Small factories and line builders move parts between trays, machines and conveyors by hand, over two shifts. They need a compact six-axis robot arm that stands close beside its neighbour, comes with a gripper for mixed parts, and can be ordered from a catalogue. Parts arrive from every side, so a sector that the arm can't face costs floor space. Hoses and cables that snag are the usual cause of a stopped line.

The arm stands upright on the customer's pedestal in a dusty, splashed shop at 5 to 40 °C. An existing controller cabinet feeds 200 V motors, 24 V brakes and 5 V encoders through one power cable and one signal cable. The cell supplies air at 6 bar and 24 V for the tool.

We build 1,000 a year. Our works has machining, gear hobbing, sheet metal, welding, painting and assembly, but can't grind gear teeth. Regular suppliers cast, forge, mould, extrude, stamp and print, and sell drives, electronics and pneumatics.

| Need | Target or limit |
|---|---|
| Load at the tool face, gripper included | 7 kg, centred up to 60 mm ahead and 50 mm off axis |
| Reach, base axis to wrist centre | 730 mm |
| Mass with gripper | at most 45 kg |
| Width of the arm's body, without hoses, valves and tool | at most 250 mm |
| Base swing | a whole turn (±180°), at least 400°/s |
| Repeatability | ±0.05 mm |
| Flat parts | from 100 mm square, to 2 kg |
| Boxes | 145 to 155 mm wide, to 1 kg |
| Small metal parts | 20 to 26 mm thick, to 0.3 kg |
| Change between these sorts | within 1 s |
| Sealing of the arm | IP65 |
| Pedestal | 220 mm square, four M10 on a 170 mm square, two 6 mm dowels |
| Tool face | ISO 9409-1-31.5-4-M5 |
| Works cost without controller | at most €12,000 |

The designer's answer:

## What the joints must hold

The worst case is the arm stretched level. The load's centre then lies 730 + 78 + 60 = 868 mm from the shoulder and pulls 7 × 9.81 × 0.868 = 60 N m. I estimate the links and valves beyond the shoulder at 18.5 kg, centred 0.37 m out: another 67 N m. I split the reach into 365 + 365 mm.

| Axis | Static need, N m | Rated, N m | What gives it |
|---|---|---|---|
| J1 base | 0 on a level pedestal | 76 | reducer's rating |
| J2 shoulder | 127 | 151 | 2.7 × 80 × 0.7 |
| J3 elbow | 53 | 71 | 1.27 × 80 × 0.7 |
| J4 roll | 11.5 | 21 | just under 0.48 × 68.5 × 0.7 = 23 |
| J5 bend | 10.5 | 20 | 0.48 × 60 × 0.7 |
| J6 tool | 7 × 9.81 × 0.05 = 3.4 | 10 | reducer's rating |

The shoulder's brake holds 2.5 × 80 = 200 N m before losses. About J1 the stretched arm has roughly 9 kg m², so the 216 N m peak brings it to 470°/s in about 0.35 s.

## Getting drives and cables through 250 mm

Strain wave reducers suit all six axes: they are short and have very little play. The question is where motors and cables go.

| Place | Option | Result |
|---|---|---|
| Shoulder | housed 750 W servo on the axis | 130 mm long; the arm's foot is 117 wide |
| | cables through a hollow reducer | 65.5 long against 30.5 for a flat one; width 225 + 35 = 260 mm |
| | **flat reducer left, hollow stub right, built-in motor** | motor, brake and encoder take 87 mm; 225 mm over the caps |
| Elbow | 400 W servo on the axis | 103 + 28 = 131 mm; the fork is 102 wide |
| | **servo in the upper arm, with a belt** | fits, and leaves the right side to cables |
| Tool axis | motor in the wrist | its wires must cross J5 |
| | **motor in the forearm, belt and mitre gears** | no motor wire crosses J5 or J6; J6 must correct for J5 |
| Gripper | tool changer | parking and picking up eats the 1 s |
| | **three tools on one frame** | J6 turns the right one to the part |

J1 and J4 have hollow reducers, because their cables run along the axis. A spur pair beside each leaves the bore free. The roll axis lies 22 mm above the elbow axis, which makes room for J4's motor below it.

## A whole turn with a hard stop

A fixed stop would take its own width, and the dog's, out of the turn. The stop is therefore a steel block that swings 40° each way on an M8 bolt. The turret's dog pushes it over from either side until it rests on the base, about a degree past ±180°. At peak torque the dog presses sideways with about 216 / 0.096 = 2.25 kN.

## Belts and gears

J3's belt has a 5 mm pitch and 20 teeth on both pulleys. At the 160 N m peak it pulls 160 / (80 × 0.7) / 0.0159 = 180 N. An idler, clamped through a slot under the left elbow cover, tensions it. The wrist's two belts have a 3 mm pitch; their motor plates slide in slots.

We can't grind teeth, so hardening after hobbing would leave its distortion in them. The spur gears are finish-hobbed in bar already tempered to 30 HRC. They run in closed, greased cases whose bores set the centre distance.

## Three grips on one frame

- **Flat parts:** four 35 mm suction cups span 77 × 76 mm. At 0.06 N/mm² they pull 4 × 962 × 0.06 = 231 N; 2 kg at twice its weight needs 39 N.
- **Boxes:** rubber-faced jaws close from 160 to 140 mm. With friction of 0.5 they hold 2 × 45 × 0.5 = 45 N against 20.
- **Small parts:** aluminium tips close from 28 to 18 mm. With friction of 0.15 they hold 2 × 42 × 0.15 = 12.6 N against 6.

Twice the weight doesn't cover a fast swing. With the arm stretched at 470°/s, 8.2² × 0.868 = 58 m/s² drags a box outward with 58 N, a small part with 17.5 N and a 2 kg flat part with 117 N, against some 0.5 × (231 − 20) = 106 N of friction under the cups. All three would fly off. While a part is gripped, the controller must therefore hold its acceleration, from swing and ramps of all axes together, to 10 m/s²; the model sets no such cap yet. On the stretched arm that allows √(10 / 0.868) = 3.4 rad/s, or 194°/s. With its weight, a box then takes 1 × (9.81 + 10) = 20 N of 45, a small part 6 of 12.6 and a flat part 40 of 0.5 × 231 = 115: at most half of each hold. That lengthens the cycle. Even 400°/s is too fast for the heaviest parts on the stretched arm: 7² × 0.868 = 43 N per kilogram is over half of each hold. Under the cap, 400°/s is left only to parts within 10 / 7² = 0.2 m of the base axis, which is hardly any working reach. So the speed with parts stays open: for 400°/s at full stretch and the same margin, the grips must hold 2 × (9.8 + 43) = 106 N per kilogram, which takes larger cylinders and more suction, or the buyer must agree to the slower swing.

The cylinders are bought with their guides. The gripper should weigh about 2.7 kg.

## What each piece is made of

Cost decides the links. Milled from solid, the base alone would start as a 26 kg block. Sand casting with cores gives the hollow shapes near size, and patterns pay at 1,000 a year.

| Pieces | Material | Process | Demand on the shape |
|---|---|---|---|
| Base, rear cover, turret, arm shells, elbow, forearm, wrist | aluminium A356 | sand cast, milled | draft, 1.5 mm stock on machined faces |
| Seven covers | PC-ABS | injection moulded | 2.5 mm walls, draft |
| Gaskets | foam, NBR | die cut | flat |
| Spur gears | 42CrMo4 | turned, hobbed | ground bore or pilot to locate them |
| Rotor and cross shafts | 42CrMo4 | turned, ground | journals reachable by the wheel |
| Stubs, tool flange, idler pin, centring ring, posts | steel C45 | turned | fits cut in one chucking where possible |
| Motor can, end shield, cable tubes | aluminium 6061-T6 | turned | the same |
| Gear cases, gripper plates, sensor arm, fingers, brackets | aluminium 6061-T6 | milled | few set-ups |
| Flat plates, stop block, turret bracket | S235, aluminium 5052 | laser, some bent | constant thickness |
| Jaws, box straps, valve-deck bracket | stainless steel 304 | laser, bent | inside radius of one thickness |
| Jaw pads | rubber NR | moulded | sunk screw heads |
| Suction cups' springs | stainless steel 304 | coiled | closed ends |
| Encoders' battery board | FR4 | etched, populated | flat |

Servos, reducers, bearings, belts, mitre gears, seals, valves and cylinders are bought.

## Cables inside, hoses outside

The harness rises through J1, passes the right-hand stubs of shoulder and elbow, and ends in the forearm. Through J4 it lies loose between ties 177 mm apart, so ±200° twists it by 200 / 0.177 = 1,130° per metre. Air and tool signals run outside in clamped conduit, where they can be renewed without opening the arm.

Foam gaskets under most moulded covers go from 1 to 0.7 mm. Brass sleeves carry the screws' force, so the plastic isn't crushed.

## Building and opening it

The base drive goes in first, then the turret and the shoulder drive as a cartridge. The upper arm is two shells, split so that the front one alone carries both joints while the arm is parked. Elbow, J3's motor and belt go in at the open back, and the harness is tied and plugged there, before the rear shell closes. Forearm, wrist, covers, valves and gripper follow.

J3's belt can be tensioned under a cover, but changing it means taking off the rear shell. Reaching J1's motor means lifting off the turret and reducer.

## Check against the brief

| Target | Verdict |
|---|---|
| 7 kg load | met at rest, with estimated link masses: every axis is rated above its static need; the supplier must still confirm the flat reducers' ratings |
| 730 mm reach | met: 365 + 365 mm |
| 45 kg | met by estimate: 39 kg |
| 250 mm width | met: 225 mm |
| Whole turn, 400°/s | turn met: ±180°, but the J1 stop misses a crash at full speed; speed met with an empty gripper, 470°/s, but missed with a part gripped more than 0.2 m from the base axis, where the controller must cap it, down to 194°/s when stretched; the tool's outside supply needs a loop in the cell to follow it |
| ±0.05 mm | to be tested; J1's spur play alone can move the wrist 0.12 / 35.25 / 50 × 730 = 0.05 mm in all |
| Three sorts of part | met for size; the heaviest of each sort would be lost at full swing, so the controller must cap it; holding force to be tested, also in the capped swing |
| Change within 1 s | half a turn takes 0.18 s at 1,000°/s, plus ramps; to be tested |
| IP65, 5 to 40 °C, two-shift duty | to be tested, once the motors' heat in the closed links at 40 °C and the reducers' life under the cycle's mean load are worked out |
| Pedestal, tool face | met: 200 mm foot on 220 mm, holes for four M10 on a 170 mm square and two 6 mm dowels; ISO pattern, four M5 on a 31.5 mm circle |
| One power and one signal cable | met: one 26-pole and one 17-pole socket |
| €12,000 | not costed: suppliers' prices and our hours have to be added up before release; castings, bought cylinders and shared motors and stubs serve it |

The model still has the J1 stop without a buffer.

These weak spots stay open:

- The flat reducers are short builds. J2's input turns at 380 × 80 / 6 = 5,067 rpm, J3's at 6,933 and J6's at 8,333, all fast for greased units. The supplier must confirm ratings and speeds, and the belts' ratings too; a joint whose speed it refuses must run slower.
- The J1 stop fails at full speed. A crash bends its bolt, and block, sleeve and bolt are then renewed. At full speed the stretched arm brings 9 × 8.2² / 2 = 303 J, which 2.25 kN would need 135 mm to absorb; it could break through and tear the live harness. Before release the stop must be made to catch that swing past ±180°: the buffer's travel and force, the strength of dog, bolt and pad, and the harness's spare twist have to be worked out, and the stop crash-tested with 7 kg.
- The conduits bend tightly at the ends of travel and are wear parts. Their tightest bends have to be checked against the maker's limit, the cell's loop for J1 laid out, and both run for snags and wear; where they fail, clamps or lengths must change. Neighbouring axes can't all reach their ends together.
- The gripper meets the forearm from about 105° of J5, and can meet the junction box above it sooner. The valves can meet the upper arm when the elbow folds. Blocked zones in the controller must keep them apart, and have yet to be set.

design.py (build123d, millimetres) builds the pieces and their assembly, and ends with product, the parts list, where each made piece names the folder of its shop programs. Its other words: bodies: what moves as one, the first standing still; joins: how the copies of a body hold; joints: a tree, each at 0 in the pose drawn; stops: copies that meet at the end of a range; couples: gears, screws, belts and cables; followers: pushed along until they touch; springs: their two ends; order: each copy with the way it comes from, and how far; show: about six seconds of the product at work; stands: false if it is held, hung or bolted down; mounted: what a wall, door or bench holds; pushed: stays until it is moved on; yearly: how many are made in a year; spec: the ratings, loads, sizes and flows of such a product; drives: what moves each axis; tools: tool points with their payload; harnesses: wires and cables with their ends, holds and runs, cut to length. Part 1 of 6:

FILE: design.py
"""Six-axis industrial arm, 7 kg payload, 730 mm reach, with its valve group, conduits and three-way gripper."""

import cmath
import math
from bisect import bisect
from collections import namedtuple
from functools import cache
from itertools import accumulate

from build123d import *


# ---------------------------------------------------------------- skeleton
SHOULDER_HEIGHT = 360
UPPER_ARM = 365
ELBOW_OFFSET = 22  # the neck leaves the elbow's barrel above its middle, level with the cheeks' tops
FOREARM = 365
WRIST = 78
POSE = {"J1": -12, "J2": 13, "J3": -6, "J4": -20, "J5": 5, "J6": -25}
PIN_AT_ZERO = 45  # with J6 at zero the flange's pin stands so far to the left of the top

BASE_FRAME = Location()
TURRET_FRAME = Pos(0, 0, SHOULDER_HEIGHT) * Rot(0, 0, POSE["J1"])
ARM_FRAME = TURRET_FRAME * Rot(0, POSE["J2"], 0)
ELBOW_FRAME = ARM_FRAME * Pos(0, 0, UPPER_ARM) * Rot(0, POSE["J3"], 0)
FOREARM_FRAME = ELBOW_FRAME * Pos(0, 0, ELBOW_OFFSET) * Rot(POSE["J4"], 0, 0)
WRIST_FRAME = FOREARM_FRAME * Pos(FOREARM, 0, 0) * Rot(0, POSE["J5"], 0)
TOOL_FRAME = WRIST_FRAME * Pos(WRIST, 0, 0) * Rot(POSE["J6"] + 90 - PIN_AT_ZERO, 0, 0)  # the flange's pin lies on its y

X, Y, Z = Vector(1, 0, 0), Vector(0, 1, 0), Vector(0, 0, 1)
LEFT, RIGHT = 1, -1  # the sides of the arm, as signs of y

# ---------------------------------------------------------------- skins
# Rows: place along the link, half width, low, high, fullness below and above the widest line, widest line.
TURRET_ROWS = ((-148, 83, -83, 83, 2, 2, 0), (-130, 82, -82, 81, 2.05, 2, -1), (-114, 80, -81, 78, 2.2, 2, -4), (-100, 86, -80, 75, 2.4, 1.95, -9),
               (-88, 95, -80, 72, 2.4, 2, -11), (-75, 104, -78, 70, 2.6, 2.3, -10), (-60, 114, -76, 70, 2.9, 2.7, -7), (-40, 125, -73, 71, 3.3, 3.2, -3),
               (-20, 130, -70, 72, 3.5, 3.6, 0), (0, 130, -68, 72, 3.5, 3.5, 2))
# The upper arm's rows end with the depths of the scoops that run from its fork down its back and its front.
ARM_ROWS = ((0, 65, -64, 64, 6, 6, 0, 0, 0), (35, 65, -62, 66, 5.5, 5.5, 0, 0, 0), (70, 61, -57, 62, 4.6, 4.2, 0, 0, 0), (115, 57, -55, 51, 3.8, 3, 0, 2, 0),
            (175, 60, -59, 40, 3.9, 2.7, 0, 7, 5), (230, 71, -63, 41, 4, 3, 0, 7, 18), (275, 78, -63, 48, 3.8, 2.9, 0, 8, 36), (320, 90, -62, 57, 3.8, 3.4, 0, 4, 12),
            (350, 97, -61, 61, 4, 4, 0, 0, 0), (365, 98, -61, 61, 4, 4, 0, 0, 0))
SCOOP_HALF, SCOOP_FULLNESS = 56, (2, 2.4)  # back and front: under the fork the front one takes the forearm's root at the end of J3, however that is rolled
ELBOW_ROWS = ((0, 90, -62, 62, 4.5, 4.5, 0), (20, 82, -59, 67, 4, 3.6, 4), (45, 64, -47, 72, 3.4, 2.8, 12), (62, 53, -36, 73, 2.6, 2.3, 18),
              (80, 51, -30, 73, 2.05, 2, 22), (104, 53, -31, 75, 2, 2, 22))
FOREARM_ROWS = ((92, 52, -52, 52, 2, 2, 0), (125, 54, -53, 53, 2.35, 2.35, 0), (190, 57, -55, 55, 3, 3, 0), (255, 58, -53, 53, 3.5, 3.5, 0),
                (320, 58, -46, 46, 3.9, 3.9, 0), (365, 58, -42, 42, 4.2, 4.2, 0))
WRIST_ROWS = ((0, 44, -38, 38, 5, 5, 0), (18, 43, -38, 38, 4.2, 4.2, 0), (34, 38, -37, 37, 2.5, 2.5, 0), (47, 35.5, -35.5, 35.5, 2, 2, 0))
# Arches of the base's hump and of its cover: x, half width, bottom, top.
HUMP_ARCHES = ((-20, 72, -2, 208), (-75, 72, -2, 207), (-100, 71, -2, 204), (-124, 70, -2, 201))
REAR_COVER_ARCHES = ((-121, 70, 2, 201), (-150, 69, 3, 192), (-182, 66, 5, 179), (-203, 61, 7, 165), (-216, 54, 9, 149))
ARCH_RISE = 68
CROTCH_AT, CROTCH_R, CROTCH_FLANK, CROTCH_BLEND = (-16, 234), 42, 22, 22  # the fork's floor is a saddle: centre (x, z) and radius of its arch, angle of its flanks, blend into the cheeks
FORK_EDGE, FORK_FOOT = 4, 160  # the radius all round the fork's mouth; where the saddle's flanks have left the skin
QUARTER_POINTS = 10
DRAFT = 0.025  # slope of cast faces along the pull
STOCK = 1.5  # on cast faces that are machined
WALL = {"base": 7, "turret": 5.5, "arm": 4.2, "elbow": 4.2, "forearm": 4.2, "rear cover": 4.5}
COVER_WALL = 2.5
GASKET, FOAM, FLAT_RUBBER = 0.7, 1, 0.8  # the gap under a cover, and the sheets in it: squeezed by 30 and 12 %
LIMITER_HOLE, LIMITER_BORE, LIMITER_L = 4.4, 3.2, 3  # a brass sleeve round each screw of a moulded cover takes the screw's force and sets that gap
LIP = 0.6  # a lip seal is so much smaller than its track
COVER_GAP = 0.4
RECESS_D = 6.4  # round the covers' screw heads
RECESS_FLOOR = LIMITER_L - GASKET
LEAD_IN = 0.5
BOND = 0.02  # play of a seat that slides or takes retaining compound
REAM_STOCK = (0.2, 0.8)  # a reamed hole is drilled so much smaller and deeper
LUG_T = 0.8  # of a toothed earth lug
KEY_ROOM = 0.2  # over a key
PRESS = 0.08  # interference of a pressed tube
SLIP = 0.03  # clearance of a pilot
PIN_PLAY = 0.1  # a reducer's output is centred by its pilot alone: a dowel beside that is pressed into one piece, and has this play in the other
MARK_D, MARK_DEPTH = 3, 1.2  # a pair of these dots lines up at each joint's zero and tells the encoder's turn
PLUG_D, PLUG_T = 19, 6  # the sealing cap that closes the driver hole of J2
TAPER_PLUG, TAPER_PLUG_PITCH, TAPER_PLUG_L = 8, 1, 8  # DIN 906 M8x1, in the grease and driver holes of elbow, forearm and wrist

# ---------------------------------------------------------------- base, about the middle of its mounting face
BASE_R = 83
BASE_TOP = 215
CAST_TOP = BASE_TOP + 2 * STOCK  # rim and stop pad are cast level and high: that takes the dross, and the first set-up stands on it
REAR_FACE = -122
FOOT, FOOT_T, FOOT_HOLES = 200, 18, 170
BASE_FLOOR, MOTOR_WAY = 14, 11.5  # the floor is lower where the motor slides out
EARTH_STUD = (REAR_FACE, -39, 19)
BOTTOM_RECESS, BOTTOM_PLATE_D, BOTTOM_PLATE_T = 8, 148, 3
SOCKET_FACE, BOARD_FACE = -214.5, -203
COVER_EARTH = Vector(BOARD_FACE, -42, 68)  # the rear cover's own stud
# J1's stop is a steel block that swings on a sleeve and a bolt of class 8.8. From either side the turret's dog pushes its nose over, until that lies on a cheek of the base's pad.
# So J1 makes a whole turn, and no more. The stop holds the drive's peak torque; after a crash block, sleeve and bolt are renewed.
STOP_X, STOP_SEAT, STOP_TOP = -106, 210, 225
STOP_NOSE, STOP_NOSE_HALF, STOP_SWING = 20, 3, 40  # from the bolt; degrees to each side
STOP_SLANT = math.tan(math.radians(STOP_SWING))
STOP_OUTLINE = ((STOP_NOSE - 0.6 / STOP_SLANT, 0.6, 0), (STOP_NOSE - STOP_NOSE_HALF / STOP_SLANT, STOP_NOSE_HALF, 1), (8.5, STOP_NOSE_HALF, 2), (2, 10.5, 4), (-10, 10.5, 1.5))  # half of it: x, y, radius
STOP_CHEEK = STOP_NOSE * math.sin(math.radians(STOP_SWING))
STOP_BORE, STOP_SLEEVE = 11, (10.94, 8.4, STOP_TOP - STOP_SEAT + 0.2)
STOP_PAD = ((190, 46, 70, 14), (202, 43, 48, 9), (STOP_SEAT, 42, 40, 7))  # it blends into the hump: z, length, width, corner
J1_SEAT = 208
J1_SHELF = 145
J1_CASE_PILOT, J1_CASE_FOOT, J1_CASE_PCD, J1_CASE_ANGLES = 48, 10, 98, (40, 105, 255, 320)
J1_TUBE_D = 32
J1_MODULE, J1_TEETH, J1_FACE = 1.5, (39, 47), 12
J1_MOTOR_X = -J1_MODULE * sum(J1_TEETH) / 2
J1_GEAR_Z = 153
POWER_SOCKET, SIGNAL_SOCKET = (SOCKET_FACE, -19, 46), (SOCKET_FACE, 26, 46)
BOARD_W, BOARD_H, BOARD_T, BOARD_Z = 76, 46, 1.6, 102

# ---------------------------------------------------------------- turret, about the shoulder
SKIRT_EDGE = -144.5
# The dog is a nose that grows out of the skirt; its rows are as the skins'.
DOG_ROWS = ((70, 27, -146, -100, 4, 2, -134), (78, 19, -144.2, -110, 4, 1.9, -136), (83, 9.5, -143.6, -119, 3.6, 1.9, -137), (88, 4.6, -143.4, -127, 3.2, 2, -138),
            (93, 3.2, -143, -133, 3, 2.2, -139), (96, 2.4, -142, -136.5, 2.6, 2.4, -139.3))
# The floor rises toward the back, and rolls off to a lip at each end: its tilt, its depth under the shoulder, and its corners (x along it, z square to it, radius).
FLOOR_TILT, TURRET_FLOOR = 9, -88.5
FLOOR_TURN = Rot(0, FLOOR_TILT, 0)
FLOOR_PROFILE = ((-120, TURRET_FLOOR - 50, 0), (-40, TURRET_FLOOR, 14), (76, TURRET_FLOOR, 30), (140, TURRET_FLOOR - 22, 0))
# The cable cover closes the foot of the right cheek: from and to x and z, its corners, its seat, its screws
HATCH_XS, HATCH_ZS, HATCH_CORNER, HATCH_SEAT, HATCH_SCREWS = (-42, 70), (-116, -94), 4.5, 58, ((38, -105), (-35, -105))
CHEEK_IN, CHEEK_OUT = 60, 95
CAP_RISE = 17
CAP_CENTRE = (0, -13)
CAP_SCREWS = ((40, 39), (57, -15), (26, -62), (-47, -56), (-51, 13), (-13, 52))
TURRET_HUB, TURRET_HUB_T = -127, 9
J2_OUTPUT, J2_BOSS = 93, 99.5
J2_STUB_SEAT = -67
FLOOR_COVER, FLOOR_CORNER, FLOOR_SCREWS = (100, 98, 3), 12, 76
FLOOR_SEAT = TURRET_FLOOR - STOCK  # the cover is screwed down hard in a milled recess
FLOOR_MIDDLE = round(-FLOOR_SEAT * math.tan(math.radians(FLOOR_TILT)), 1)  # on the first axis
FLOOR_OPENING, FLOOR_REBATE, FLOOR_FOAM = 84, 96, 2  # a rebate round the opening holds the gasket, and leaves it 30 % of squeeze
TURRET_POSTS = (Vector(-50, -85, -90), Vector(-50, -74, -107))
TURRET_CLAMPS, TURRET_CLAMP_Y, TURRET_BRACKET_T, TURRET_CRANK = ((-21, -96), (-79, -98)), -128, 3, 6
TURRET_POST_END = TURRET_CLAMP_Y + TURRET_CRANK + TURRET_BRACKET_T

# ---------------------------------------------------------------- upper arm, about the shoulder
SPLIT = -12  # the two shells meet here
# On the left the seam sweeps forward to the shoulder, round a tongue of the rear shell: three points (x, z) of that arc. The cast gap there takes a bead of sealant.
SWEEP, SWEEP_GAP = ((SPLIT + STOCK, 112), (-2, 85), (21, 67)), 1.2
TONGUE_FOOT, TONGUE_INSIDE = 62, 52  # behind the turret's cheek
FOOT_HALF = 58.5
FORK_HALF = 51
ELBOW_COVER_SEAT = 73
ELBOW_COVER_CENTRE, ELBOW_COVER_R = (-10, 352), 74
ELBOW_COVER_SCREWS = ((44, 343), (16, 296), (-37, 304), (-49, 357), (-25, 407), (32, 402))
CAN_FLANGE = 4
J3_STUB_SEAT, J3_SCREW_SEAT = -58, 58
J3_MOTOR_X, J3_MOTOR_FACE, J3_MOTOR_TILT = -16, 44, -18  # a flat of the motor lies along the front scoop
J3_BRACKET_T = 8
J3_PULLEY_Y = 54.8
# A roller on the belt's back sets its tension. Its pin is clamped to the inside of the left cheek by one screw, which slides in a slot under the elbow cover
IDLER_AT, IDLER_TRAVEL, IDLER_BEARING, IDLER_SHOULDER = Vector(12, 68, 311), 6, "6200", 15
POST_SEATS = (Vector(-36, -60, 178), Vector(-47, -69, 254))
SPARE_BOSSES = ((12, -60.5, 176), (8, -75.5, 252))

# ---------------------------------------------------------------- elbow and forearm, x from the elbow axis
ELBOW_HALF = 50.3
ROLL_SEAM = 95
J4_SEAT = 100
J4_MODULE, J4_TEETH, J4_FACE = 1, (27, 37), 6
J4_MOTOR_ANGLE = 14  # from straight below the roll axis
J4_CENTRES = J4_MODULE * sum(J4_TEETH) / 2
J4_MOTOR = (37, -J4_CENTRES * math.sin(math.radians(J4_MOTOR_ANGLE)), ELBOW_OFFSET - J4_CENTRES * math.cos(math.radians(J4_MOTOR_ANGLE)))
J4_GEAR_X = 57.5
J4_CASE_SEAT, J4_CASE_FOOT = 49.5, 4
J4_CASE_SCREWS, J4_CASE_DOWELS = ((18, -26.5), (29, 2)), ((19.5, -19), (29.5, -7))  # (y, z) from the roll axis
J4_PORT_X = 66.2  # the gear case's grease port, and the hole over it in the elbow's top
J4_TUBE_D, J4_TUBE_BORE, J4_TUBE_HEAD, J4_TUBE_SEAT = 17, 14, 34, 5.5
ROLL_SEAL = (92, 97)  # its seat on the elbow, its track in the forearm
PLATE_T = 3  # the small motors' plates
FOREARM_HUB, FOREARM_HUB_T = 119, 7
FOREARM_SEAT = 45
LONG_COVER_START, SHORT_COVER_START = 116, 214
LONG_COVER_SCREWS = ((124, 0), (204, 37), (204, -37), (281, 37), (281, -37), (345, 31), (345, -31), (397, 0))
SHORT_COVER_SCREWS = ((223, 37), (223, -37), (286, 36), (286, -36))
WRIST_SLOT, WRIST_HALF = 36, 35
SCOOP_TIP, SCOOP_ANGLE = 317, 35
WRIST_NOSE = 44
VALVE_SEAT = 57
FLANGE_D, FLANGE_T, FLANGE_PCD, FLANGE_RECESS = 40, 9, 31.5, 20  # ISO 9409-1-31.5-4-M5
FLANGE_BACK_D, FLANGE_BACK_T, FLANGE_SPIGOT, FLANGE_SPIGOT_L = 54, 4, 24, 2

# ---------------------------------------------------------------- bought drive units
# The servos run to 7,000 rpm. Their shafts, and the flat reducers' housings, are a robot maker's short builds, not the stock lengths
Servo = namedtuple("Servo", "name frame corner waist pilot pcd screw shaft reach key stator brake encoder cap grams ears", defaults=((45, 135, 225, 315),))
SERVO_750 = Servo("AC servo motor 750 W 200 V, 2.4 N m, flange 80, with 24 V brake, absolute encoder and shaft seal", 80, 52, 45, 70, 90, 5, 19, 20.5, 6, 74, 34, 22, 54, 2900)
SERVO_400 = Servo("AC servo motor 400 W 200 V, 1.27 N m, flange 60, with 24 V brake and absolute encoder", 60, 38.6, 33, 50, 70, 4, 12, 20, 4, 58, 26, 19, 40, 1400)
SERVO_150 = Servo("AC servo motor 150 W 200 V, 0.48 N m, flange 40, with 24 V brake and absolute encoder", 40, 26, 22, 30, 46, 3, 8, 11, 2, 46, 22, 16, 34, 580, (45, 225))
SERVO_150_SEALED = SERVO_150._replace(name="AC servo motor 150 W 200 V, 0.48 N m, flange 40, with 24 V brake, absolute encoder and shaft seal", reach=27, ears=(135, 315))
# The dowels in a flat unit's output, of which so much stands out. They bear its peak torque without the screws' friction, at under 120 MPa on the casting.
# J5 has none: the friction under its eight screws bears 1.6 times its peak torque.
Pins = namedtuple("Pins", "d length out pcd count start")
# A hollow unit's neck enters the bore of its gear case with an O-ring. The friction under its output's screws bears three times its peak torque.
Neck = namedtuple("Neck", "bore inside length cord")
Hollow = namedtuple("Hollow", "name od flange pcd screw body depth out_z length bore shaft out_d out_pcd out_n out_screw in_d in_pcd in_screw grams neck")
J1_UNIT = Hollow("strain wave reducer, hollow unit 32, 50 to 1, 76 N m, bore 36", 147, 11, 132, 5, 115, 32.5, 25, 65.5, 36, 44, 97, 72, 12, 5, 54, 45, 4, (3060, 900, 400), Neck(80, 64, 9.2, 1.5))
J4_UNIT = Hollow("strain wave reducer, hollow unit 20, 50 to 1, 25 N m, bore 21", 95, 8, 84, 3, 74, 25.5, 19, 51.5, 21, 26, 62, 46, 12, 4, 34, 27.5, 3, (938, 276, 120), Neck(40, 34.6, 5.6, 1))
Flat = namedtuple("Flat", "name od ring body length lip cup out_d out_t out_pcd out_n out_screw pcd n screw pilot pilot_h shaft grams pins")
J2_UNIT = Flat("strain wave reducer, flat high-torque unit 32, 80 to 1, 153 N m, crossed roller output", 112, 17.5, 90, 30.5, 3, 79, 80, 12, 60, 12, 6, 102, 12, 5, 40, 0, 12, (1020, 520, 330), Pins(5, 12, 6, 70, 4, 15))
J3_UNIT = Flat("strain wave reducer, flat high-torque unit 25, 80 to 1, 82 N m, crossed roller output", 85, 26, 85, 28, 2, 62, 64, 11, 42, 8, 5, 75, 12, 4, 42, 2.5, 12, (560, 290, 190),
               Pins(5, 12, 5, 54, 2, 22.5))
J5_UNIT = Flat("strain wave reducer, flat high-torque unit 17, 50 to 1, 21 N m, crossed roller output", 62, 20, 62, 22, 2, 43, 44, 8, 27, 8, 3, 54, 12, 3, 24, 2.5, 8, (250, 100, 70), None)
J6_UNIT = Flat("strain wave reducer, housed high-torque unit 14, 50 to 1, 10 N m, crossed roller output", 70, 24, 70, 25, 1, 36, 53, 9, 47, 8, 3, 61, 8, 3, 48, 2, 8, (390, 110, 60), Pins(5, 16, 13.5, FLANGE_PCD, 1, 22.5))
Belt = namedtuple("Belt", "profile pitch width back driver driven length spare", defaults=(0,))  # an idler takes up the spare length
# All three belts have glass cords and the high-torque GT3 tooth; an HTD belt is no spare for them.
# J3's idler is pushed in until the rear span, plucked under the left elbow cover, sounds 195 Hz (100 N)
J3_BELT = Belt("GT3", 5, 9, 1.9, 20, 20, 370, 3)
# Each motor is drawn back in its plate's slots until a plucked span sounds 223 Hz on J5 (40 N) and 130 Hz on J6 (35 N)
J5_BELT, J6_BELT = Belt("GT3", 3, 6, 1.3, 30, 36, 318), Belt("GT3", 3, 6, 1.3, 36, 24, 441)
PULLEY_FLANGE = 0.6
SOCKETS, SOCKET_DEPTH = {"power": (-6, 11, 9), "encoder": (6, 11, 6)}, 10  # a servo's two sockets: off its middle, wide, high
BEARINGS = {"61810": (50, 65, 7), "61806": (30, 42, 7), "6802": (15, 24, 5), "688": (8, 16, 5), "608": (8, 22, 7), "6200": (10, 30, 9)}
SCREW_HEADS = {3: (5.5, 2.5), 4: (7, 3), 5: (8.5, 4), 6: (10, 5), 8: (13, 6)}  # ISO 4762: head, key
PITCH = {2: 0.4, 3: 0.5, 4: 0.7, 5: 0.8, 6: 1, 8: 1.25}
CLEAR = {3: 3.4, 4: 4.5, 5: 5.5, 6: 6.6}
LOCK_WASHERS = {3: (6, 3.2, 0.4), 4: (8, 4.3, 0.5)}  # DIN 6798 A, pressed flat: outside, bore, thickness


def belt_centres(belt):
    """The centre distance that the belt's length gives."""
    small, large = (n * belt.pitch / math.pi for n in (belt.driver, belt.driven))
    free = belt.length - belt.spare - math.pi * (small + large) / 2
    return (free + math.sqrt(free**2 - 2 * (large - small) ** 2)) / 4


J3_MOTOR = (J3_MOTOR_X, J3_MOTOR_FACE, UPPER_ARM - math.sqrt(belt_centres(J3_BELT) ** 2 - J3_MOTOR_X**2))
J5_MOTOR = (FOREARM - belt_centres(J5_BELT), FOREARM_SEAT - PLATE_T, 0)
J6_MOTOR = (FOREARM - belt_centres(J6_BELT), PLATE_T - FOREARM_SEAT, 0)

# ---------------------------------------------------------------- gripper, about the middle of the tool flange
FRAME_L, FRAME_HALF, FRAME_LOW, FRAME_HIGH, FRAME_T, DECK_T, BACK_T = 104, 39, -63, 52, 8, 10, 10
CUPS = tuple((x, y) for x in (48, 90) for y in (-20.5, 20.5))
FITTING_TURNS = (25, 30, 15, 10)
CUP_D, CUP_H = 35, 19
CUP_NECK, CUP_STEM = 4, 3.7  # a hollow screw squeezes the cup's neck down to the stem's length
SWITCH_L, SWITCH_GROOVE, SWITCH_FOOT, SWITCH_LIP = 22, 3, 4, 0.6
PLUNGER_STROKE, PLUNGER_SPRING = 10, 38
SPRING_D, SPRING_WIRE, SPRING_COILS, SPRING_FREE = 11, 1, 8, 44
WIDE_X, WIDE_BODY, WIDE_OPEN, WIDE_STROKE = 76, (58, 70, 30), 45, 10
BLOCK_W, BLOCK_T, BLOCK_TOP = 44, 13, 112
JAW_W, JAW_T, JAW_OUT, JAW_Z = 72, 3, 90, (92, 115, 141)
PAD_T, PAD_H, PAD_FLOOR = 7, 21, 3
SMALL_AT, SMALL_BODY, SMALL_OPEN, SMALL_STROKE = (63, -3), (34, 56, 46), 12, 5
FINGER_W, FINGER_L, FINGER_T, TIP_L, TIP_T = 34, 48, 10, 20, 7
FINGER_TAPER, FINGER_TAPER_L = 10, 24  # its back falls at this angle toward the end
SENSOR_ARM = (88, 164, 16, 13, 21)  # from x, to x, thick, underside, top
SENSOR_D, SENSOR_PITCH = 8, 1  # M8x1, the barrel of IEC 60947-5-2
ARM_CONDUIT, WRIST_CONDUIT = 18, 23  # across their ribs
CLAMP_FOOT, CLAMP_FLOOR = 8, 3  # under the conduit, and under the screw's head


# ---------------------------------------------------------------- sculpted bodies
def quarter(half, reach, n, rise, lean):
    """Points along a quarter of a section, from its widest line to its crown. n: 2 an ellipse, 6 nearly square.
    rise: how far the section lies up a barrel end, 0 to 1. lean: the draft of its flank and of its crown."""

    def radius(across):
        return max(1 - (across / half) ** n, 0) ** (1 / n) * (1 - lean[1] * across / reach)

    wide, step = 0, half
    for _ in range(40):
        step /= 2
        wide += step * (radius(wide + step) > rise)
    fine = []
    for k in range(121):
        across = wide * abs(math.cos(k * math.pi / 240)) ** (2 / n) * (k < 120)
        up = reach * math.sqrt(max(radius(across) ** 2 - rise**2, 0)) * (k > 0)
        fine.append(complex(across * (1 - lean[0] * up / wide), up))
    run = [0, *accumulate(abs(b - a) for a, b in zip(fine, fine[1:]))]
    spots = [(bisect(run, s) - 1, s) for s in (run[-1] * k / QUARTER_POINTS for k in range(1, QUARTER_POINTS))]
    return [fine[0], *(fine[i] + (fine[i + 1] - fine[i]) * (s - run[i]) / (run[i + 1] - run[i]) for i, s in spots), fine[-1]]


def outline(half, low, high, n_low, n_high, mid, rise=0, lean=(0, 0), scoops=()):
    """Points round a whole section. scoops: how deep its lower and its upper crown are dished."""
    lower, upper = quarter(half, mid - low, n_low, rise, lean), quarter(half, high - mid, n_high, rise, lean)
    if scoops:
        lower, upper = ([p - 1j * depth * max(1 - abs(p.real / SCOOP_HALF) ** n, 0) ** 2 for p in points] for points, depth, n in zip((lower, upper), scoops, SCOOP_FULLNESS))
    side = [(p.real, mid - p.imag) for p in lower[:0:-1]] + [(p.real, mid + p.imag) for p in upper]
    return side + [(-a, b) for a, b in side[-2:0:-1]]


def even(rows, count):
    """Rows at even steps, on curves that pass through the given ones and never overshoot them."""
    steps = [math.hypot(b[0] - a[0], (b[3] - b[2]) / 2 * (math.cos(b[7]) - math.cos(a[7]))) for a, b in zip(rows, rows[1:])]
    rates = [[(v - u) / h for u, v in zip(a, b)] for a, b, h in zip(rows, rows[1:], steps)]
    slopes = [rates[0], *([2 * p * q / (p + q) if p * q > 0 else 0 for p, q in zip(a, b)] for a, b in zip(rates, rates[1:])), rates[-1]]
    out = []
    for i in range(count):
        s, k = i * sum(steps) / (count - 1), 0
        while k < len(steps) - 1 and s > steps[k]:
            s, k = s - steps[k], k + 1
        t, h = s / steps[k], steps[k]
        out.append([(1 + 2 * t) * (1 - t) ** 2 * a + t * (1 - t) ** 2 * h * p + t * t * (3 - 2 * t) * b + t * t * (t - 1) * h * q
                    for a, b, p, q in zip(rows[k], rows[k + 1], slopes[k], slopes[k + 1])])
    return out


def hoop(plane, points):
    """A closed smooth curve through points of a plane."""
    return Wire([Edge.make_spline([plane.from_local_coords(p) for p in points], periodic=True, parameters=list(range(len(points) + 1)))])


@cache
def body(rows, along, wall, barrels, lean, count):
    """A smooth solid along "x" or "z" through rows, less wall all round. A barrel closes an end round the Y axis of its last row."""

    def inset(k, i):
        a, b = rows[max(k - 1, 0)], rows[min(k + 1, len(rows) - 1)]
        return wall * math.hypot(1, (b[i] - a[i]) / (b[0] - a[0]))

    laid = [(r[0], r[1] - inset(k, 1), r[2] + inset(k, 2), r[3] - inset(k, 3), *r[4:7], 0, *r[7:]) for k, r in enumerate(rows)]
    turns = [math.radians(a) for a in (*range(6, 85, 6), 87)]
    ends = [[(r[0] + way * (r[3] - r[2]) / 2 * math.sin(t), *r[1:7], t, *r[8:]) for t in turns] for r, way in ((laid[0], -1), (laid[-1], 1))]
    laid = ends[0][::-1] * barrels[0] + laid + ends[1] * barrels[1]
    plane = Plane.YZ if along == "x" else Plane((0, 0, 0), (0, -1, 0), (0, 0, 1))
    return Solid.make_loft([hoop(plane.offset(r[0]), outline(*r[1:7], abs(math.sin(r[7])), lean, r[8:])) for r in even(laid, count)])


def turret_skin(wall=0):
    return body(TURRET_ROWS, "z", wall, (False, True), (0, DRAFT), 30)


def arm_skin(wall=0):
    return body(ARM_ROWS, "z", wall, (True, True), (DRAFT, 0), 48)


def elbow_skin(wall=0):
    return body(ELBOW_ROWS, "x", wall, (True, False), (0, DRAFT), 22)


def forearm_skin(wall=0):
    return body(FOREARM_ROWS, "x", wall, (False, True), (DRAFT, 0), 36)


def wrist_skin():
    return body(WRIST_ROWS, "x", 0, (True, False), (0, DRAFT), 16)


def vault(arches, wall=0):
    """A solid along x through arches with drafted sides and an elliptic top."""
    wires = []
    for x, half, bottom, top in arches:
        half, bottom, spring = half - wall, bottom + wall, top - ARCH_RISE
        foot = half + DRAFT * (spring - bottom)
        arc = Edge.make_spline([(x, half * math.cos(t), spring + (ARCH_RISE - wall) * math.sin(t)) for t in (k * math.pi / 10 for k in range(11))], [(0, -DRAFT, 1), (0, -DRAFT, -1)])
        corners = [(x, -half, spring), (x, -foot, bottom), (x, foot, bottom), (x, half, spring)]
        wires.append(Wire([arc, *(Edge.make_line(a, b) for a, b in zip(corners, corners[1:]))]))
    return Solid.make_loft(wires)


# ---------------------------------------------------------------- plain solids and machined features
def block(xs, ys, zs):
    """A box between two values on each axis."""
    low, high = (Vector(*(pick(v) for v in (xs, ys, zs))) for pick in (min, max))
    return Solid.make_box(*(high - low), Plane(low))


def rod(d, start, way, length, taper=0):
    """A cylinder from start along way; taper is the slope by which it narrows."""
    plane = Plane(Vector(start), z_dir=way)
    return Solid.make_cone(d / 2, d / 2 - taper * length, length, plane) if taper else Solid.make_cylinder(d / 2, length, plane)


def lozenge(xs, ys, zs, way, r):
    """A box whose edges along way are rounded."""
    box = block(xs, ys, zs)
    return box.fillet(r, box.edges().filter_by(Axis((0, 0, 0), way))) if r else box


def across(way):
    """The direction from which angles about way are counted."""
    return Y if abs(Vector(way).X) > 0.9 else X


def ring(centre, way, pcd, angles, start=0):
    """Spots on a bolt circle about way; angles is their number, or a list."""
    plane = Plane(Vector(centre), across(way), way)
    angles = [start + 360 * k / angles for k in range(angles)] if isinstance(angles, int) else angles
    return [plane.from_local_coords((pcd / 2 * math.cos(math.radians(a)), pcd / 2 * math.sin(math.radians(a)))) for a in angles]


def both_sides(corners):
    """The corners (x, y, radius) of an outline, from those on one side of the x axis."""
    return [*corners, *((x, -y, r) for x, y, r in corners[::-1])]


def on_side(points, y):
    return [Vector(x, y, z) for x, z in points]


# A round feature: spots lie on a face that looks along way; it goes depth into the metal and clears above over the face.
# Kinds: drill, tap (coarse, unless it has a fine pitch), ream, bottom ream (to its floor, in a jig), sink (flat bottom), pocket (milled; it may leave an island), seat (bored H7),
# back (faced from behind, through a bore).
Cut = namedtuple("Cut", "kind d depth spots way above island fine", defaults=(0, 0, 0))
# A milled box, open toward way, with corners of radius r, and a blend of radius root between its floor and its walls.
Slab = namedtuple("Slab", "xs ys zs way r root", defaults=(0, 0))


def pitch_of(cut):
    return cut.fine or PITCH[cut.d]


def cutters(cut):
    """The metal that a feature takes away."""
    if isinstance(cut, Slab):
        box = lozenge(*cut[:5])
        return [box.fillet(cut.root, box.faces().sort_by(Axis((0, 0, 0), cut.way))[0].edges()) if cut.root else box]
    r, top = cut.d / 2, cut.above
    profile = [(cut.island / 2, top), (r, top), (r, -cut.depth), (cut.island / 2, -cut.depth)]
    if cut.kind == "seat":
        profile[1:2] = [(r + LEAD_IN, top)] * (top > 0) + [(r + LEAD_IN, 0), (r, -LEAD_IN)]
    if cut.kind in ("tap", "ream"):
        under, deeper = (pitch_of(cut), 2 * pitch_of(cut)) if cut.kind == "tap" else REAM_STOCK
        core, bottom = r - under / 2, -cut.depth - deeper
        profile[3:] = [(core, -cut.depth), (core, bottom), (0, bottom)]
    tool = Solid.revolve(Face(Wire.make_polygon([(a, 0, b) for a, b in profile])), 360, Axis.Z)
    return [tool.moved(Plane(Vector(spot), z_dir=cut.way).location * Rot(0, 0, 37)) for spot in cut.spots]


def pin_spots(unit, centre, way):
    """The dowels on a reducer's output face, which looks along way."""
    return ring(centre, way, *unit.pins[3:])


def zero_mark(spot, way):
    return Cut("drill", MARK_D, MARK_DEPTH, [spot], way, 1)


def plugged_holes(spots, way, depth, above):
    """Threads through a wall; the plugs' faces lie at the spots, and the skin at most so far above."""
    return Cut("tap", TAPER_PLUG, depth, spots, way, above, fine=TAPER_PLUG_PITCH)


def machine(features, frame=Location()):
    """Takes a table of features, given in a frame, out of the part that is being built: faces and bores first, then the holes."""
    holes = [c for c in features.values() if isinstance(c, Cut) and c.kind in ("drill", "tap", "ream")]
    for cut in features.values():
        if cut not in holes:
            add([tool.moved(frame) for tool in cutters(cut)], mode=Mode.SUBTRACT, clean=False)
    if holes:
        add([tool.moved(frame) for cut in holes for tool in cutters(cut)], mode=Mode.SUBTRACT)


def turned(profile):
    """Revolves a profile of (diameter, z) about Z, in the part that is being built."""
    revolve(Face(Wire.make_polygon([(d / 2, 0, z) for d, z in profile])), Axis.Z)


# ---------------------------------------------------------------- base
REAR_SCREWS = ((0, 192), (53, 100), (-53, 100), (53, 16), (-53, 16))  # (y, z)
BASE_CUTS = {
    "mounting face": Slab((-130, 106), (-106, 106), (-4, 0), -Z),
    "bottom recess": Cut("pocket", BOTTOM_PLATE_D + 2, BOTTOM_RECESS, [(0, 0, 0)], -Z),
    "bottom screws": Cut("tap", 4, 6, ring((0, 0, BOTTOM_RECESS), -Z, 136, 6, 30), -Z),
    "anchor holes": Cut("drill", 11, FOOT_T + 2, ring((0, 0, 0), -Z, FOOT_HOLES * math.sqrt(2), 4, 45), -Z),
    "dowel holes": Cut("ream", 6, 10, [(58, 88, 0), (58, -88, 0)], -Z),
    "rim and stop pad": Slab((REAR_FACE, BASE_R + 6), (-BASE_R - 6, BASE_R + 6), (BASE_TOP, CAST_TOP + 1), Z),
    "reducer face": Cut("pocket", 153, BASE_TOP - J1_SEAT, [(0, 0, BASE_TOP)], Z),
    "reducer seat": Cut("seat", J1_UNIT.body, 17, [(0, 0, J1_SEAT)], Z),
    "reducer screws": Cut("tap", 5, 10.5, ring((0, 0, J1_SEAT), Z, J1_UNIT.pcd, 12), Z),
    "shelf": Cut("pocket", 113, 0, [(0, 0, J1_SHELF)], Z, 3),
    "gear case seat": Cut("seat", J1_CASE_PILOT, 4.5, [(0, 0, J1_SHELF)], Z),
    "gear case screws": Cut("tap", 5, 12, ring((0, 0, J1_SHELF), Z, J1_CASE_PCD, J1_CASE_ANGLES), Z),
    "stop seat": Slab((STOP_X - 24, STOP_X + 8), (-32, 32), (STOP_SEAT, CAST_TOP + 1), Z),
    "stop cheeks": Slab((STOP_X, STOP_X + STOP_NOSE + 1), (-STOP_CHEEK, STOP_CHEEK), (STOP_SEAT, CAST_TOP + 1), Z, 3.2),
    "stop bolt": Cut("tap", 8, 17, [(STOP_X, 0, STOP_SEAT)], Z),
    "rear face": Slab((REAR_FACE - 4, REAR_FACE), (-80, 80), (-4, 208), -X),
    "cover screws": Cut("tap", 4, 9, [(REAR_FACE, y, z) for y, z in REAR_SCREWS], -X),
    "earth screw": Cut("tap", 4, 7, [EARTH_STUD], -X),
    "J1 mark": zero_mark((0, -BASE_R, BASE_TOP - 5), -Y),
}


@cache
def base_outside():
    with BuildPart() as shape:
        with BuildSketch(Plane.XY.offset(-2)):
            RectangleRounded(FOOT, FOOT, 15)
        extrude(amount=FOOT_T + 2, taper=2)
        add(rod(2 * (BASE_R + 0.02 * (BASE_TOP + 2)), (0, 0, -2), Z, CAST_TOP + 2, 0.02))
        fillet([e for e in shape.edges().filter_by(GeomType.CIRCLE) if e.radius > BASE_R and abs(e.arc_center.Z - FOOT_T) < 0.1], 6)
        add(vault(HUMP_ARCHES))
        for z, *sizes in STOP_PAD:
            with BuildSketch(Plane((STOP_X + 8, 0, z))) as pad:
                RectangleRounded(*sizes)
        loft()
        extrude(pad.sketch, CAST_TOP - STOP_SEAT, taper=2)
    return shape.part


def rear_bosses(xs, more=0):
    """Round each screw of the rear cover, and on out to the wall; the lower ones may be so much thicker."""
    return [lozenge(xs, (min(y, 1.4 * y) - r, max(y, 1.4 * y) + r), (z - r - 10 * (z < 20), z + r + 10 * (y == 0)), X, r - 0.5) for y, z in REAR_SCREWS for r in [7 + more * (y != 0)]]

@cache
def base_room():
    """The core: column and hump, with a deck for the reducer and a shelf for the gear case."""
    with BuildPart() as room:
        add(rod(2 * (BASE_R + 4 - WALL["base"]), (0, 0, BASE_FLOOR), Z, J1_SEAT - 16 - BASE_FLOOR, 0.02))
        add(vault((*HUMP_ARCHES, (-134, 69.5, -2, 200)), WALL["base"]) & block((-140, 0), (-80, 80), (BASE_FLOOR, J1_SEAT - 16)))
        add(block((-22, 90), (-90, 90), (J1_SHELF - 10, J1_SHELF + STOCK)), mode=Mode.SUBTRACT)
        add(block((-134, -30), (-29, 29), (MOTOR_WAY, 20)))
        add([*rear_bosses((-140, -108)), rod(17, (STOP_X, 0, STOP_SEAT - 24), Z, 10)], mode=Mode.SUBTRACT)
        add(lozenge((-140, -110), (-58, EARTH_STUD[1] + 7), (4, EARTH_STUD[2] + 7), X, 6), mode=Mode.SUBTRACT)
        add([rod(11, spot, Z, 11, 0.05) for spot in BASE_CUTS["bottom screws"].spots], mode=Mode.SUBTRACT)
        add([rod(122, (0, 0, -10), Z, 30), rod(J1_CASE_PILOT - 2 * STOCK, (0, 0, 120), Z, 40), block((-30, 0), (-11, 11), (120, 160)), rod(J1_UNIT.body - 2 * STOCK, (0, 0, 180), Z, 45)])
        add([rod(BOTTOM_PLATE_D - 1, (0, 0, -10), Z, 10 + BOTTOM_RECESS - STOCK), rod(150, (0, 0, J1_SEAT + STOCK), Z, 25.5)])
    return room.part


def make_base():
    with BuildPart() as base:
        add(base_outside())
        add(base_room(), mode=Mode.SUBTRACT)
        machine(BASE_CUTS)
    return base.part


def make_stop_block():
    return flat_piece("Stop block")


REAR_RIM = REAR_FACE - GASKET
REAR_GRIP, REAR_FLUTE = 17, 9.5  # under the screws' heads; the width of the cast flutes that lead to the lower ones
BOARD_HOLES = [(u * (BOARD_W / 2 - 4), v * (BOARD_H / 2 - 4)) for u in (1, -1) for v in (1, -1)]
HOLDER_HOLES = ((-23.3, 17.5), (23.3, 5.5))  # under the cell's holder
REAR_COVER_CUTS = {
    "rim": Slab((REAR_RIM, REAR_RIM + 4), (-80, 80), (-4, 208), X),
    "screw holes": Cut("drill", 4.5, REAR_GRIP + 2, [(REAR_RIM, y, z) for y, z in REAR_SCREWS], X),
    "board seats": Cut("sink", 12, 0, [(BOARD_FACE, u, BOARD_Z + v) for u, v in BOARD_HOLES], X, 2),
    "board screws": Cut("tap", 3, 6, [(BOARD_FACE, u, BOARD_Z + v) for u, v in BOARD_HOLES], X),
    "earth seat": Cut("sink", 14, 0, [COVER_EARTH], X, 2),  # it stays bare
    "earth screw": Cut("tap", 4, 6.5, [COVER_EARTH], X),
    "socket face": Slab((SOCKET_FACE - 4, SOCKET_FACE), (-64, 64), (0, 156), -X),
    "screw seats": Cut("sink", 8, 0, [(REAR_RIM - REAR_GRIP, y, z) for y, z in REAR_SCREWS], -X, 28),
    "power socket bore": Cut("pocket", 34, 8, [POWER_SOCKET], -X),
    "signal socket bore": Cut("pocket", 20, 8, [SIGNAL_SOCKET], -X),
    "socket screws": Cut("tap", 3, 7.5, ring(POWER_SOCKET, -X, 44, 4, 45) + ring(SIGNAL_SOCKET, -X, 29, 4, 45), -X),
}


@cache
def rear_cover_outside():
    with BuildPart() as shape:
        add(vault(REAR_COVER_ARCHES))
        with BuildSketch(Plane.YZ.offset(REAR_RIM - REAR_GRIP - STOCK)):
            for y, z in REAR_SCREWS[1:]:
                out, down = math.copysign(15, y), 10 * (z < 20)
                with Locations((y + out, z - down)):
                    RectangleRounded(2 * abs(out) + REAR_FLUTE, 2 * down + REAR_FLUTE, 4.5)
        extrude(amount=-80, taper=-1.2, mode=Mode.SUBTRACT)
    return shape.part


@cache
def rear_cover_room():
    with BuildPart() as room:
        add(vault(((-110, 70.5, 2, 204), *REAR_COVER_ARCHES), WALL["rear cover"]) & block((SOCKET_FACE + 6, -100), (-80, 80), (0, 210)))
        add(rear_bosses((SOCKET_FACE, -105), 3), mode=Mode.SUBTRACT)
        seats = (REAR_COVER_CUTS["board seats"], REAR_COVER_CUTS["earth seat"])
        add([rod(seat.d - 2, Vector(spot) - X * 9, X, 9 + STOCK, 0.05) for seat in seats for spot in seat.spots], mode=Mode.SUBTRACT)
    return room.part.solids().sort_by(SortBy.VOLUME)[-1]


def make_rear_cover():
    with BuildPart() as cover:
        add(rear_cover_outside())
        add(rear_cover_room(), mode=Mode.SUBTRACT)
        machine(REAR_COVER_CUTS)
    return cover.part


# ---------------------------------------------------------------- turret
STUB_PILOT, STUB_FLANGE, STUB_PCD = 66, 86, 77
TURRET_CUTS = {
    "skirt edge": Cut("pocket", 172, 0, [(0, 0, SKIRT_EDGE)], -Z, 5),
    "skirt bore": Cut("seat", 153, 12.5, [(0, 0, SKIRT_EDGE)], -Z),
    "reducer relief": Cut("pocket", 120, 0, [(0, 0, TURRET_HUB - 0.7)], -Z, 5),
    "hub pilot": Cut("pocket", J1_UNIT.out_d, 0, [(0, 0, TURRET_HUB)], -Z, 1),
    "tube seat": Cut("seat", 48, TURRET_HUB_T + 2, [(0, 0, TURRET_HUB)], -Z),
    "hub back": Cut("back", 83, 0, [(0, 0, TURRET_HUB + TURRET_HUB_T)], Z, 3),
    "hub holes": Cut("drill", 5.5, TURRET_HUB_T + 2, ring((0, 0, TURRET_HUB), -Z, J1_UNIT.out_pcd, 12), -Z),
    "left rim": Cut("pocket", 190, 0, [(0, CHEEK_OUT, 0)], Y, 8, 88),
    "drive boss": Cut("pocket", 92, 0, [(0, J2_BOSS, 0)], Y, 3),
    "drive bore": Cut("pocket", 46, 9, [(0, J2_BOSS, 0)], Y),
    "drive pilot": Cut("back", J2_UNIT.out_d, 0, [(0, J2_OUTPUT, 0)], -Y, 3),
    "drive holes": Cut("drill", 6.6, 9, ring((0, J2_BOSS, 0), Y, J2_UNIT.out_pcd, 12), Y),
    "drive dowels": Cut("ream", J2_UNIT.pins.d + PIN_PLAY, 8, pin_spots(J2_UNIT, (0, J2_BOSS, 0), Y), Y),
    "driver holes": Cut("drill", 10, 10, ring((0, CHEEK_OUT, 0), Y, J2_UNIT.pcd, 12), Y),
    "left cap screws": Cut("tap", 3, 6, on_side(CAP_SCREWS, CHEEK_OUT), Y),
    "right rim": Cut("pocket", 190, 0, [(0, -CHEEK_OUT, 0)], -Y, 3),
    "stub face": Cut("pocket", STUB_FLANGE + 2, 0, [(0, J2_STUB_SEAT, 0)], -Y, 3),
    "stub seat": Cut("seat", STUB_PILOT, 8, [(0, J2_STUB_SEAT, 0)], -Y),
    "stub screws": Cut("tap", 4, 8.5, ring((0, J2_STUB_SEAT, 0), -Y, STUB_PCD, 6), -Y),
    "right cap screws": Cut("tap", 3, 6, on_side(CAP_SCREWS, -CHEEK_OUT), -Y),
    "post faces": Cut("sink", 13, 0, TURRET_POSTS, -Y, 5),
    "post screws": Cut("tap", 5, 9, TURRET_POSTS, -Y),
    "J1 mark": zero_mark((0, -82.5, -139), -Y),
    "J2 mark": zero_mark((68.5, 66, 0), X),
    "cable cover seat": Slab(HATCH_XS, (-90, -HATCH_SEAT), HATCH_ZS, -Y, HATCH_CORNER),
    "cable cover screws": Cut("tap", 3, 6, on_side(HATCH_SCREWS, -HATCH_SEAT), -Y),
}
FLOOR_HOLES = [(u * FLOOR_SCREWS / 2, v * FLOOR_SCREWS / 2) for u in (1, -1) for v in (1, -1)]
FLOOR_CUTS = {  # square to the floor
    "floor recess": Slab(*((middle - size / 2 - COVER_GAP, middle + size / 2 + COVER_GAP) for middle, size in zip((FLOOR_MIDDLE, 0), FLOOR_COVER)), (FLOOR_SEAT, TURRET_FLOOR + 2), Z, FLOOR_CORNER + COVER_GAP),
    "gasket rebate": Cut("pocket", FLOOR_REBATE, GASKET * FLOOR_FOAM / FOAM, [(FLOOR_MIDDLE, 0, FLOOR_SEAT)], Z),
    "floor opening": Cut("pocket", FLOOR_OPENING, 6.5, [(FLOOR_MIDDLE, 0, FLOOR_SEAT)], Z),
    "floor cover screws": Cut("tap", 3, 6, [(FLOOR_MIDDLE + x, y, FLOOR_SEAT) for x, y in FLOOR_HOLES], Z),
}


@cache
def cheek_gap(wall=0):
    """The room between the cheeks, over the floor."""
    (rear, *_), *_, (front, *_) = FLOOR_PROFILE
    with BuildPart() as gap:
        with BuildSketch(Plane.XZ) as profile:
            rounded_face([*((x, z - wall, r and r - wall) for x, z, r in FLOOR_PROFILE), (front, 120, 0), (rear, 120, 0)])
        extrude(profile.sketch, CHEEK_IN + wall, both=True)
        fillet([e for e in gap.edges() if abs(e.center().Y) > 1 and e.center().Z < 0 and rear + 1 < e.center().X < front - 1], 14 + wall)
    return gap.part.moved(FLOOR_TURN)


@cache
def turret_outside():
    with BuildPart() as shape:
        add(turret_skin())
        add(block((-99, 99), (-CHEEK_OUT - STOCK, CHEEK_OUT + STOCK), (-150, 99)), mode=Mode.INTERSECT)
        add(rod(91, (0, CHEEK_OUT, 0), Y, J2_BOSS + STOCK - CHEEK_OUT, 0.1))
        add([rod(12, spot + Y * 11.5, -Y, 11.5 + STOCK, DRAFT) for spot in TURRET_POSTS])
        add(body(DOG_ROWS, "x", 0, (False, False), (0, DRAFT), 12))
    return shape.part


@cache
def turret_room():
    """The cable way under the floor and up the right cheek, and the reducer's cup in the left one."""
    with BuildPart() as room:
        add(turret_skin(WALL["turret"]))
        add(block((-68, 99), (7 - CHEEK_OUT, 50), (TURRET_HUB + TURRET_HUB_T + STOCK, 99)), mode=Mode.INTERSECT)
        add([cheek_gap(WALL["turret"]), rod(STUB_FLANGE + 6, (0, -CHEEK_IN, 0), -Y, STOCK - J2_STUB_SEAT - CHEEK_IN)], mode=Mode.SUBTRACT)
        add([rod(14, spot + Y, Y, 13) for spot in TURRET_POSTS], mode=Mode.SUBTRACT)
        add([lozenge((x - 5, x + 5), (-HATCH_SEAT - STOCK, 10 - HATCH_SEAT), (TURRET_HUB, z + 5), Y, 4.5) for x, z in HATCH_SCREWS], mode=Mode.SUBTRACT)
        add(lozenge((-46, 50), (-110, -80), (-60, 48), Y, 47))
        middle = Vector(FLOOR_MIDDLE, 0, FLOOR_SEAT)
        add([FLOOR_TURN * boss for boss in (rod(FLOOR_REBATE + 8, middle, -Z, 5), *(rod(10, spot, -Z, 9) for spot in FLOOR_CUTS["floor cover screws"].spots))], mode=Mode.SUBTRACT)
        add([FLOOR_TURN * rod(FLOOR_OPENING - 2 * STOCK, middle - Z * 12, Z, 24), rod(48 - 2 * STOCK, (0, 0, -135), Z, 22)])
        add([rod(150, (0, 0, -160), Z, 26.5), rod(117, (0, 0, -140), Z, 11)])
        add([rod(116, (0, CHEEK_IN - 5, 0), Y, 32, 0.02), rod(94, (0, 80, 0), Y, J2_OUTPUT - STOCK - 80), rod(43, (0, 85, 0), Y, 25)])
    return room.part


def make_turret():
    with BuildPart() as turret:
        add(turret_outside())
        add(cheek_gap(), mode=Mode.SUBTRACT)
        add(turret_room(), mode=Mode.SUBTRACT)
        machine(TURRET_CUTS)
        machine(FLOOR_CUTS, FLOOR_TURN)
    return turret.part


# ---------------------------------------------------------------- upper arm
FRONT, REAR = 1, -1
SHELL_SCREWS = ((71.5, 268), (-71.5, 268), (-50, 44), (-46, -46), (36, -55))  # (y, z); the fork's go in from the front
SHELL_DOWELS = ((-50, 118), (50, 140))
SHELL_SLOT_L, SHELL_SLOT_W = 6, 5 + BOND  # in the rear shell the first dowel has a hole, and the second a slot that takes up the error of their distance
FORK_GRIP, FOOT_GRIP = 27, 12  # under the heads of those screws
J3_BRACKET_SCREWS = [(SPLIT, 26, 184), (SPLIT, 38, 184), (SPLIT, 32, 157)]
ARM_EARTH = (SPLIT, 14, 157)
ARM_TIES = [(SPLIT, -42, 150)]
CAN_CLOCK = -POSE["J2"]  # at this lean of the arm its screws lie behind the cheek's driver holes
CAN_SCREW_ANGLES = [CAN_CLOCK + 30 * k for k in range(12) if k not in (4, 9)]  # two are left out where the shells meet
J3_SCREW_ANGLES = (0, 30, 150, 180, 210, 240, 270, 300, 330)  # the belt passes where three are left out
BELT_WAY = (J3_PULLEY_Y - 0.8, J3_PULLEY_Y + J3_BELT.width + 0.8)  # milled, as the cast walls may stray by 1
ARM_CUTS = {
    "left foot": Cut("pocket", 210, 0, [(0, FOOT_HALF, 0)], Y, 9),
    "can seat": Cut("seat", 90, 13, [(0, FOOT_HALF, 0)], Y),
    "can screws": Cut("tap", 5, 14, ring((0, FOOT_HALF, 0), Y, J2_UNIT.pcd, CAN_SCREW_ANGLES), Y),  # right through the wall
    "right foot": Cut("pocket", 210, 0, [(0, -FOOT_HALF, 0)], -Y, 9),
    "bearing seat": Cut("seat", 65 + BOND, 8.3, [(0, -FOOT_HALF, 0)], -Y),
    "cable bore": Cut("pocket", 60, 4.5, [(0, 8 - FOOT_HALF, 0)], -Y),
    "left cover seat": Cut("pocket", 2 * ELBOW_COVER_R, 0, on_side([ELBOW_COVER_CENTRE], ELBOW_COVER_SEAT), Y, 14),
    "right cover seat": Cut("pocket", 2 * ELBOW_COVER_R, 0, on_side([ELBOW_COVER_CENTRE], -ELBOW_COVER_SEAT), -Y, 14),
    "left cover screws": Cut("tap", 3, 7, on_side(ELBOW_COVER_SCREWS, ELBOW_COVER_SEAT), Y),
    "right cover screws": Cut("tap", 3, 7, on_side(ELBOW_COVER_SCREWS, -ELBOW_COVER_SEAT), -Y),
    "idler slot": Slab((IDLER_AT.X - IDLER_TRAVEL - CLEAR[5] / 2, IDLER_AT.X + IDLER_TRAVEL + CLEAR[5] / 2), (IDLER_AT.Y - 1.5, ELBOW_COVER_SEAT + 0.5),
                       (IDLER_AT.Z - CLEAR[5] / 2, IDLER_AT.Z + CLEAR[5] / 2), Y, 2.74),
    "reducer pilot": Cut("pocket", J3_UNIT.pilot, 6, [(0, FORK_HALF + 3.5, UPPER_ARM)], Y),
    "reducer screw seats": Cut("sink", 8, 0, ring((0, J3_SCREW_SEAT, UPPER_ARM), Y, J3_UNIT.pcd, J3_SCREW_ANGLES), Y, 3),
    "reducer holes": Cut("drill", 4.5, 9, ring((0, J3_SCREW_SEAT, UPPER_ARM), Y, J3_UNIT.pcd, J3_SCREW_ANGLES), Y),
    "stub face": Cut("pocket", STUB_FLANGE + 1, 0, [(0, J3_STUB_SEAT, UPPER_ARM)], -Y, 3),
    "stub seat": Cut("seat", STUB_PILOT, 9, [(0, J3_STUB_SEAT, UPPER_ARM)], -Y),
    "stub screws": Cut("tap", 4, 8.5, ring((0, J3_STUB_SEAT, UPPER_ARM), -Y, STUB_PCD, 6), -Y),
}
SHELL_CUTS = {
    FRONT: {
        "joint face": Slab((SPLIT - 4, SPLIT), (-100, 100), (-72, 434), -X),
        "fork faces": Slab((SPLIT - 4, 63), (-FORK_HALF, FORK_HALF), (300, 450), -X, 10.5),
        "can way": Slab((SPLIT - 4, 0), (34, 70), (-45, 45), -X, 6.5),
        "pilot way": Slab((SPLIT - 4, 0), (42, 64), (UPPER_ARM - J3_UNIT.pilot / 2, UPPER_ARM + J3_UNIT.pilot / 2), -X, 6.5),
        "belt way": Slab((SPLIT - 4, 19.5), BELT_WAY, (250, 362), -X, 4.5),
        "pulley way": Slab((SPLIT - 4, 5), BELT_WAY, (212, 262), -X, 4.5),
        "idler way": Slab((SPLIT - 4, IDLER_AT.X + IDLER_TRAVEL + 16), (BELT_WAY[0], IDLER_AT.Y), (IDLER_AT.Z - 19, IDLER_AT.Z + 19), -X, 5.5),
        "fork screw holes": Cut("drill", 4.5, FORK_GRIP + 0.5, [(SPLIT, y, z) for y, z in SHELL_SCREWS[:2]], -X),
        "foot screws": Cut("tap", 4, 9.5, [(SPLIT, y, z) for y, z in SHELL_SCREWS[2:]], -X),
        "dowel holes": Cut("ream", 5, 7, [(SPLIT, y, z) for y, z in SHELL_DOWELS], -X),
        "bracket screws": Cut("tap", 5, 12, J3_BRACKET_SCREWS, -X),
        "tie screws": Cut("tap", 3, 6, ARM_TIES, -X),
        "earth screw": Cut("tap", 4, 7, [ARM_EARTH], -X),
        "screw recesses": Cut("sink", 8, 0, [(SPLIT + FORK_GRIP, y, z) for y, z in SHELL_SCREWS[:2]], X, 42),
        "spare faces": Cut("sink", 13, 0, SPARE_BOSSES, -Y, 3),
        "spare threads": Cut("tap", 5, 7, SPARE_BOSSES, -Y),
        "J2 mark": zero_mark((60.3, 52, 0), X),
        "J3 mark": zero_mark((0, 56, 424.3), Z),
    },
    REAR: {
        "joint face": Slab((SPLIT, SPLIT + 4), (-100, TONGUE_INSIDE), (-72, 434), X),
        "joint face under the tongue": Slab((SPLIT, SPLIT + 4), (30, 100), (-72, TONGUE_FOOT), X),
        "joint face over the tongue": Slab((SPLIT, SPLIT + 4), (30, 100), (SWEEP[0][1], 434), X),
        "fork faces": Slab((-64, SPLIT + 4), (-FORK_HALF, FORK_HALF), (300, 450), X, 10.5),
        "belt way": Slab((-26, SPLIT + 4), BELT_WAY, (212, 366), X, 4.5),
        "pulley step": Slab((-30.5, SPLIT + 4), BELT_WAY, (215, 240), X, 4.5),  # the way follows the belt round the pulley, where the flank draws in
        "pulley way": Slab((-34.5, SPLIT + 4), BELT_WAY, (220, 302), X, 4.5),
        "fork screws": Cut("tap", 4, 9.5, [(SPLIT, y, z) for y, z in SHELL_SCREWS[:2]], X),
        "foot screw holes": Cut("drill", 4.5, FOOT_GRIP + 0.5, [(SPLIT, y, z) for y, z in SHELL_SCREWS[2:]], X),
        "screw recesses": Cut("sink", 8, 0, [(SPLIT - FOOT_GRIP, y, z) for y, z in SHELL_SCREWS[2:]], -X, 38),
        "dowel hole": Cut("ream", 5, 6, [(SPLIT, *SHELL_DOWELS[0])], X),
        "dowel slot": Slab((SPLIT - 6, SPLIT + 1), *((middle - size / 2, middle + size / 2) for middle, size in zip(SHELL_DOWELS[1], (SHELL_SLOT_L, SHELL_SLOT_W))), X, SHELL_SLOT_W / 2 - 0.01),
        "post faces": Cut("sink", 13, 0, POST_SEATS, -Y, 3),
        "post screws": Cut("tap", 5, 9, POST_SEATS, -Y),
    },
}


@cache
def fork_gap(wall=0, half=FORK_HALF - 0.3):
    """The room between the fork's cheeks. Its floor is a saddle that runs out into the scoops."""
    (x, z), flank, low = CROTCH_AT, math.radians(CROTCH_FLANK), FORK_FOOT
    apex = z + (CROTCH_R - wall) / math.sin(flank)
    spread = (apex - low) * math.tan(flank)
    with BuildPart() as gap:
        with BuildSketch(Plane.XZ) as profile:
            rounded_face(((-108, low, 0), (x - spread, low, 0), (x, apex, CROTCH_R - wall), (x + spread, low, 0), (92, low, 0), (92, 480, 0), (-108, 480, 0)))
        extrude(profile.sketch, half, both=True)
        fillet([e for e in gap.edges() if abs(abs(e.center().Y) - half) < 0.01 and low + 1 < e.center().Z < 290], CROTCH_BLEND + wall)
    return gap.part


@cache
def arm_outside():
    with BuildPart() as shape:
        add(arm_skin())
        add(fork_gap(), mode=Mode.SUBTRACT)
        skin = shape.faces().sort_by(SortBy.AREA)[-1]
        fillet([e for e in skin.edges() if min((e @ 0).Z, (e @ 1).Z) > FORK_FOOT], FORK_EDGE)
        add([rod(2 * (ELBOW_COVER_R - STOCK), on_side([ELBOW_COVER_CENTRE], s * (ELBOW_COVER_SEAT + STOCK))[0], Y * s, 40) for s in (LEFT, RIGHT)], mode=Mode.SUBTRACT)
        add([rod(12, Vector(spot) + Y * 11, -Y, 11.5) for spot in (*SPARE_BOSSES, *POST_SEATS)])
    return shape.part
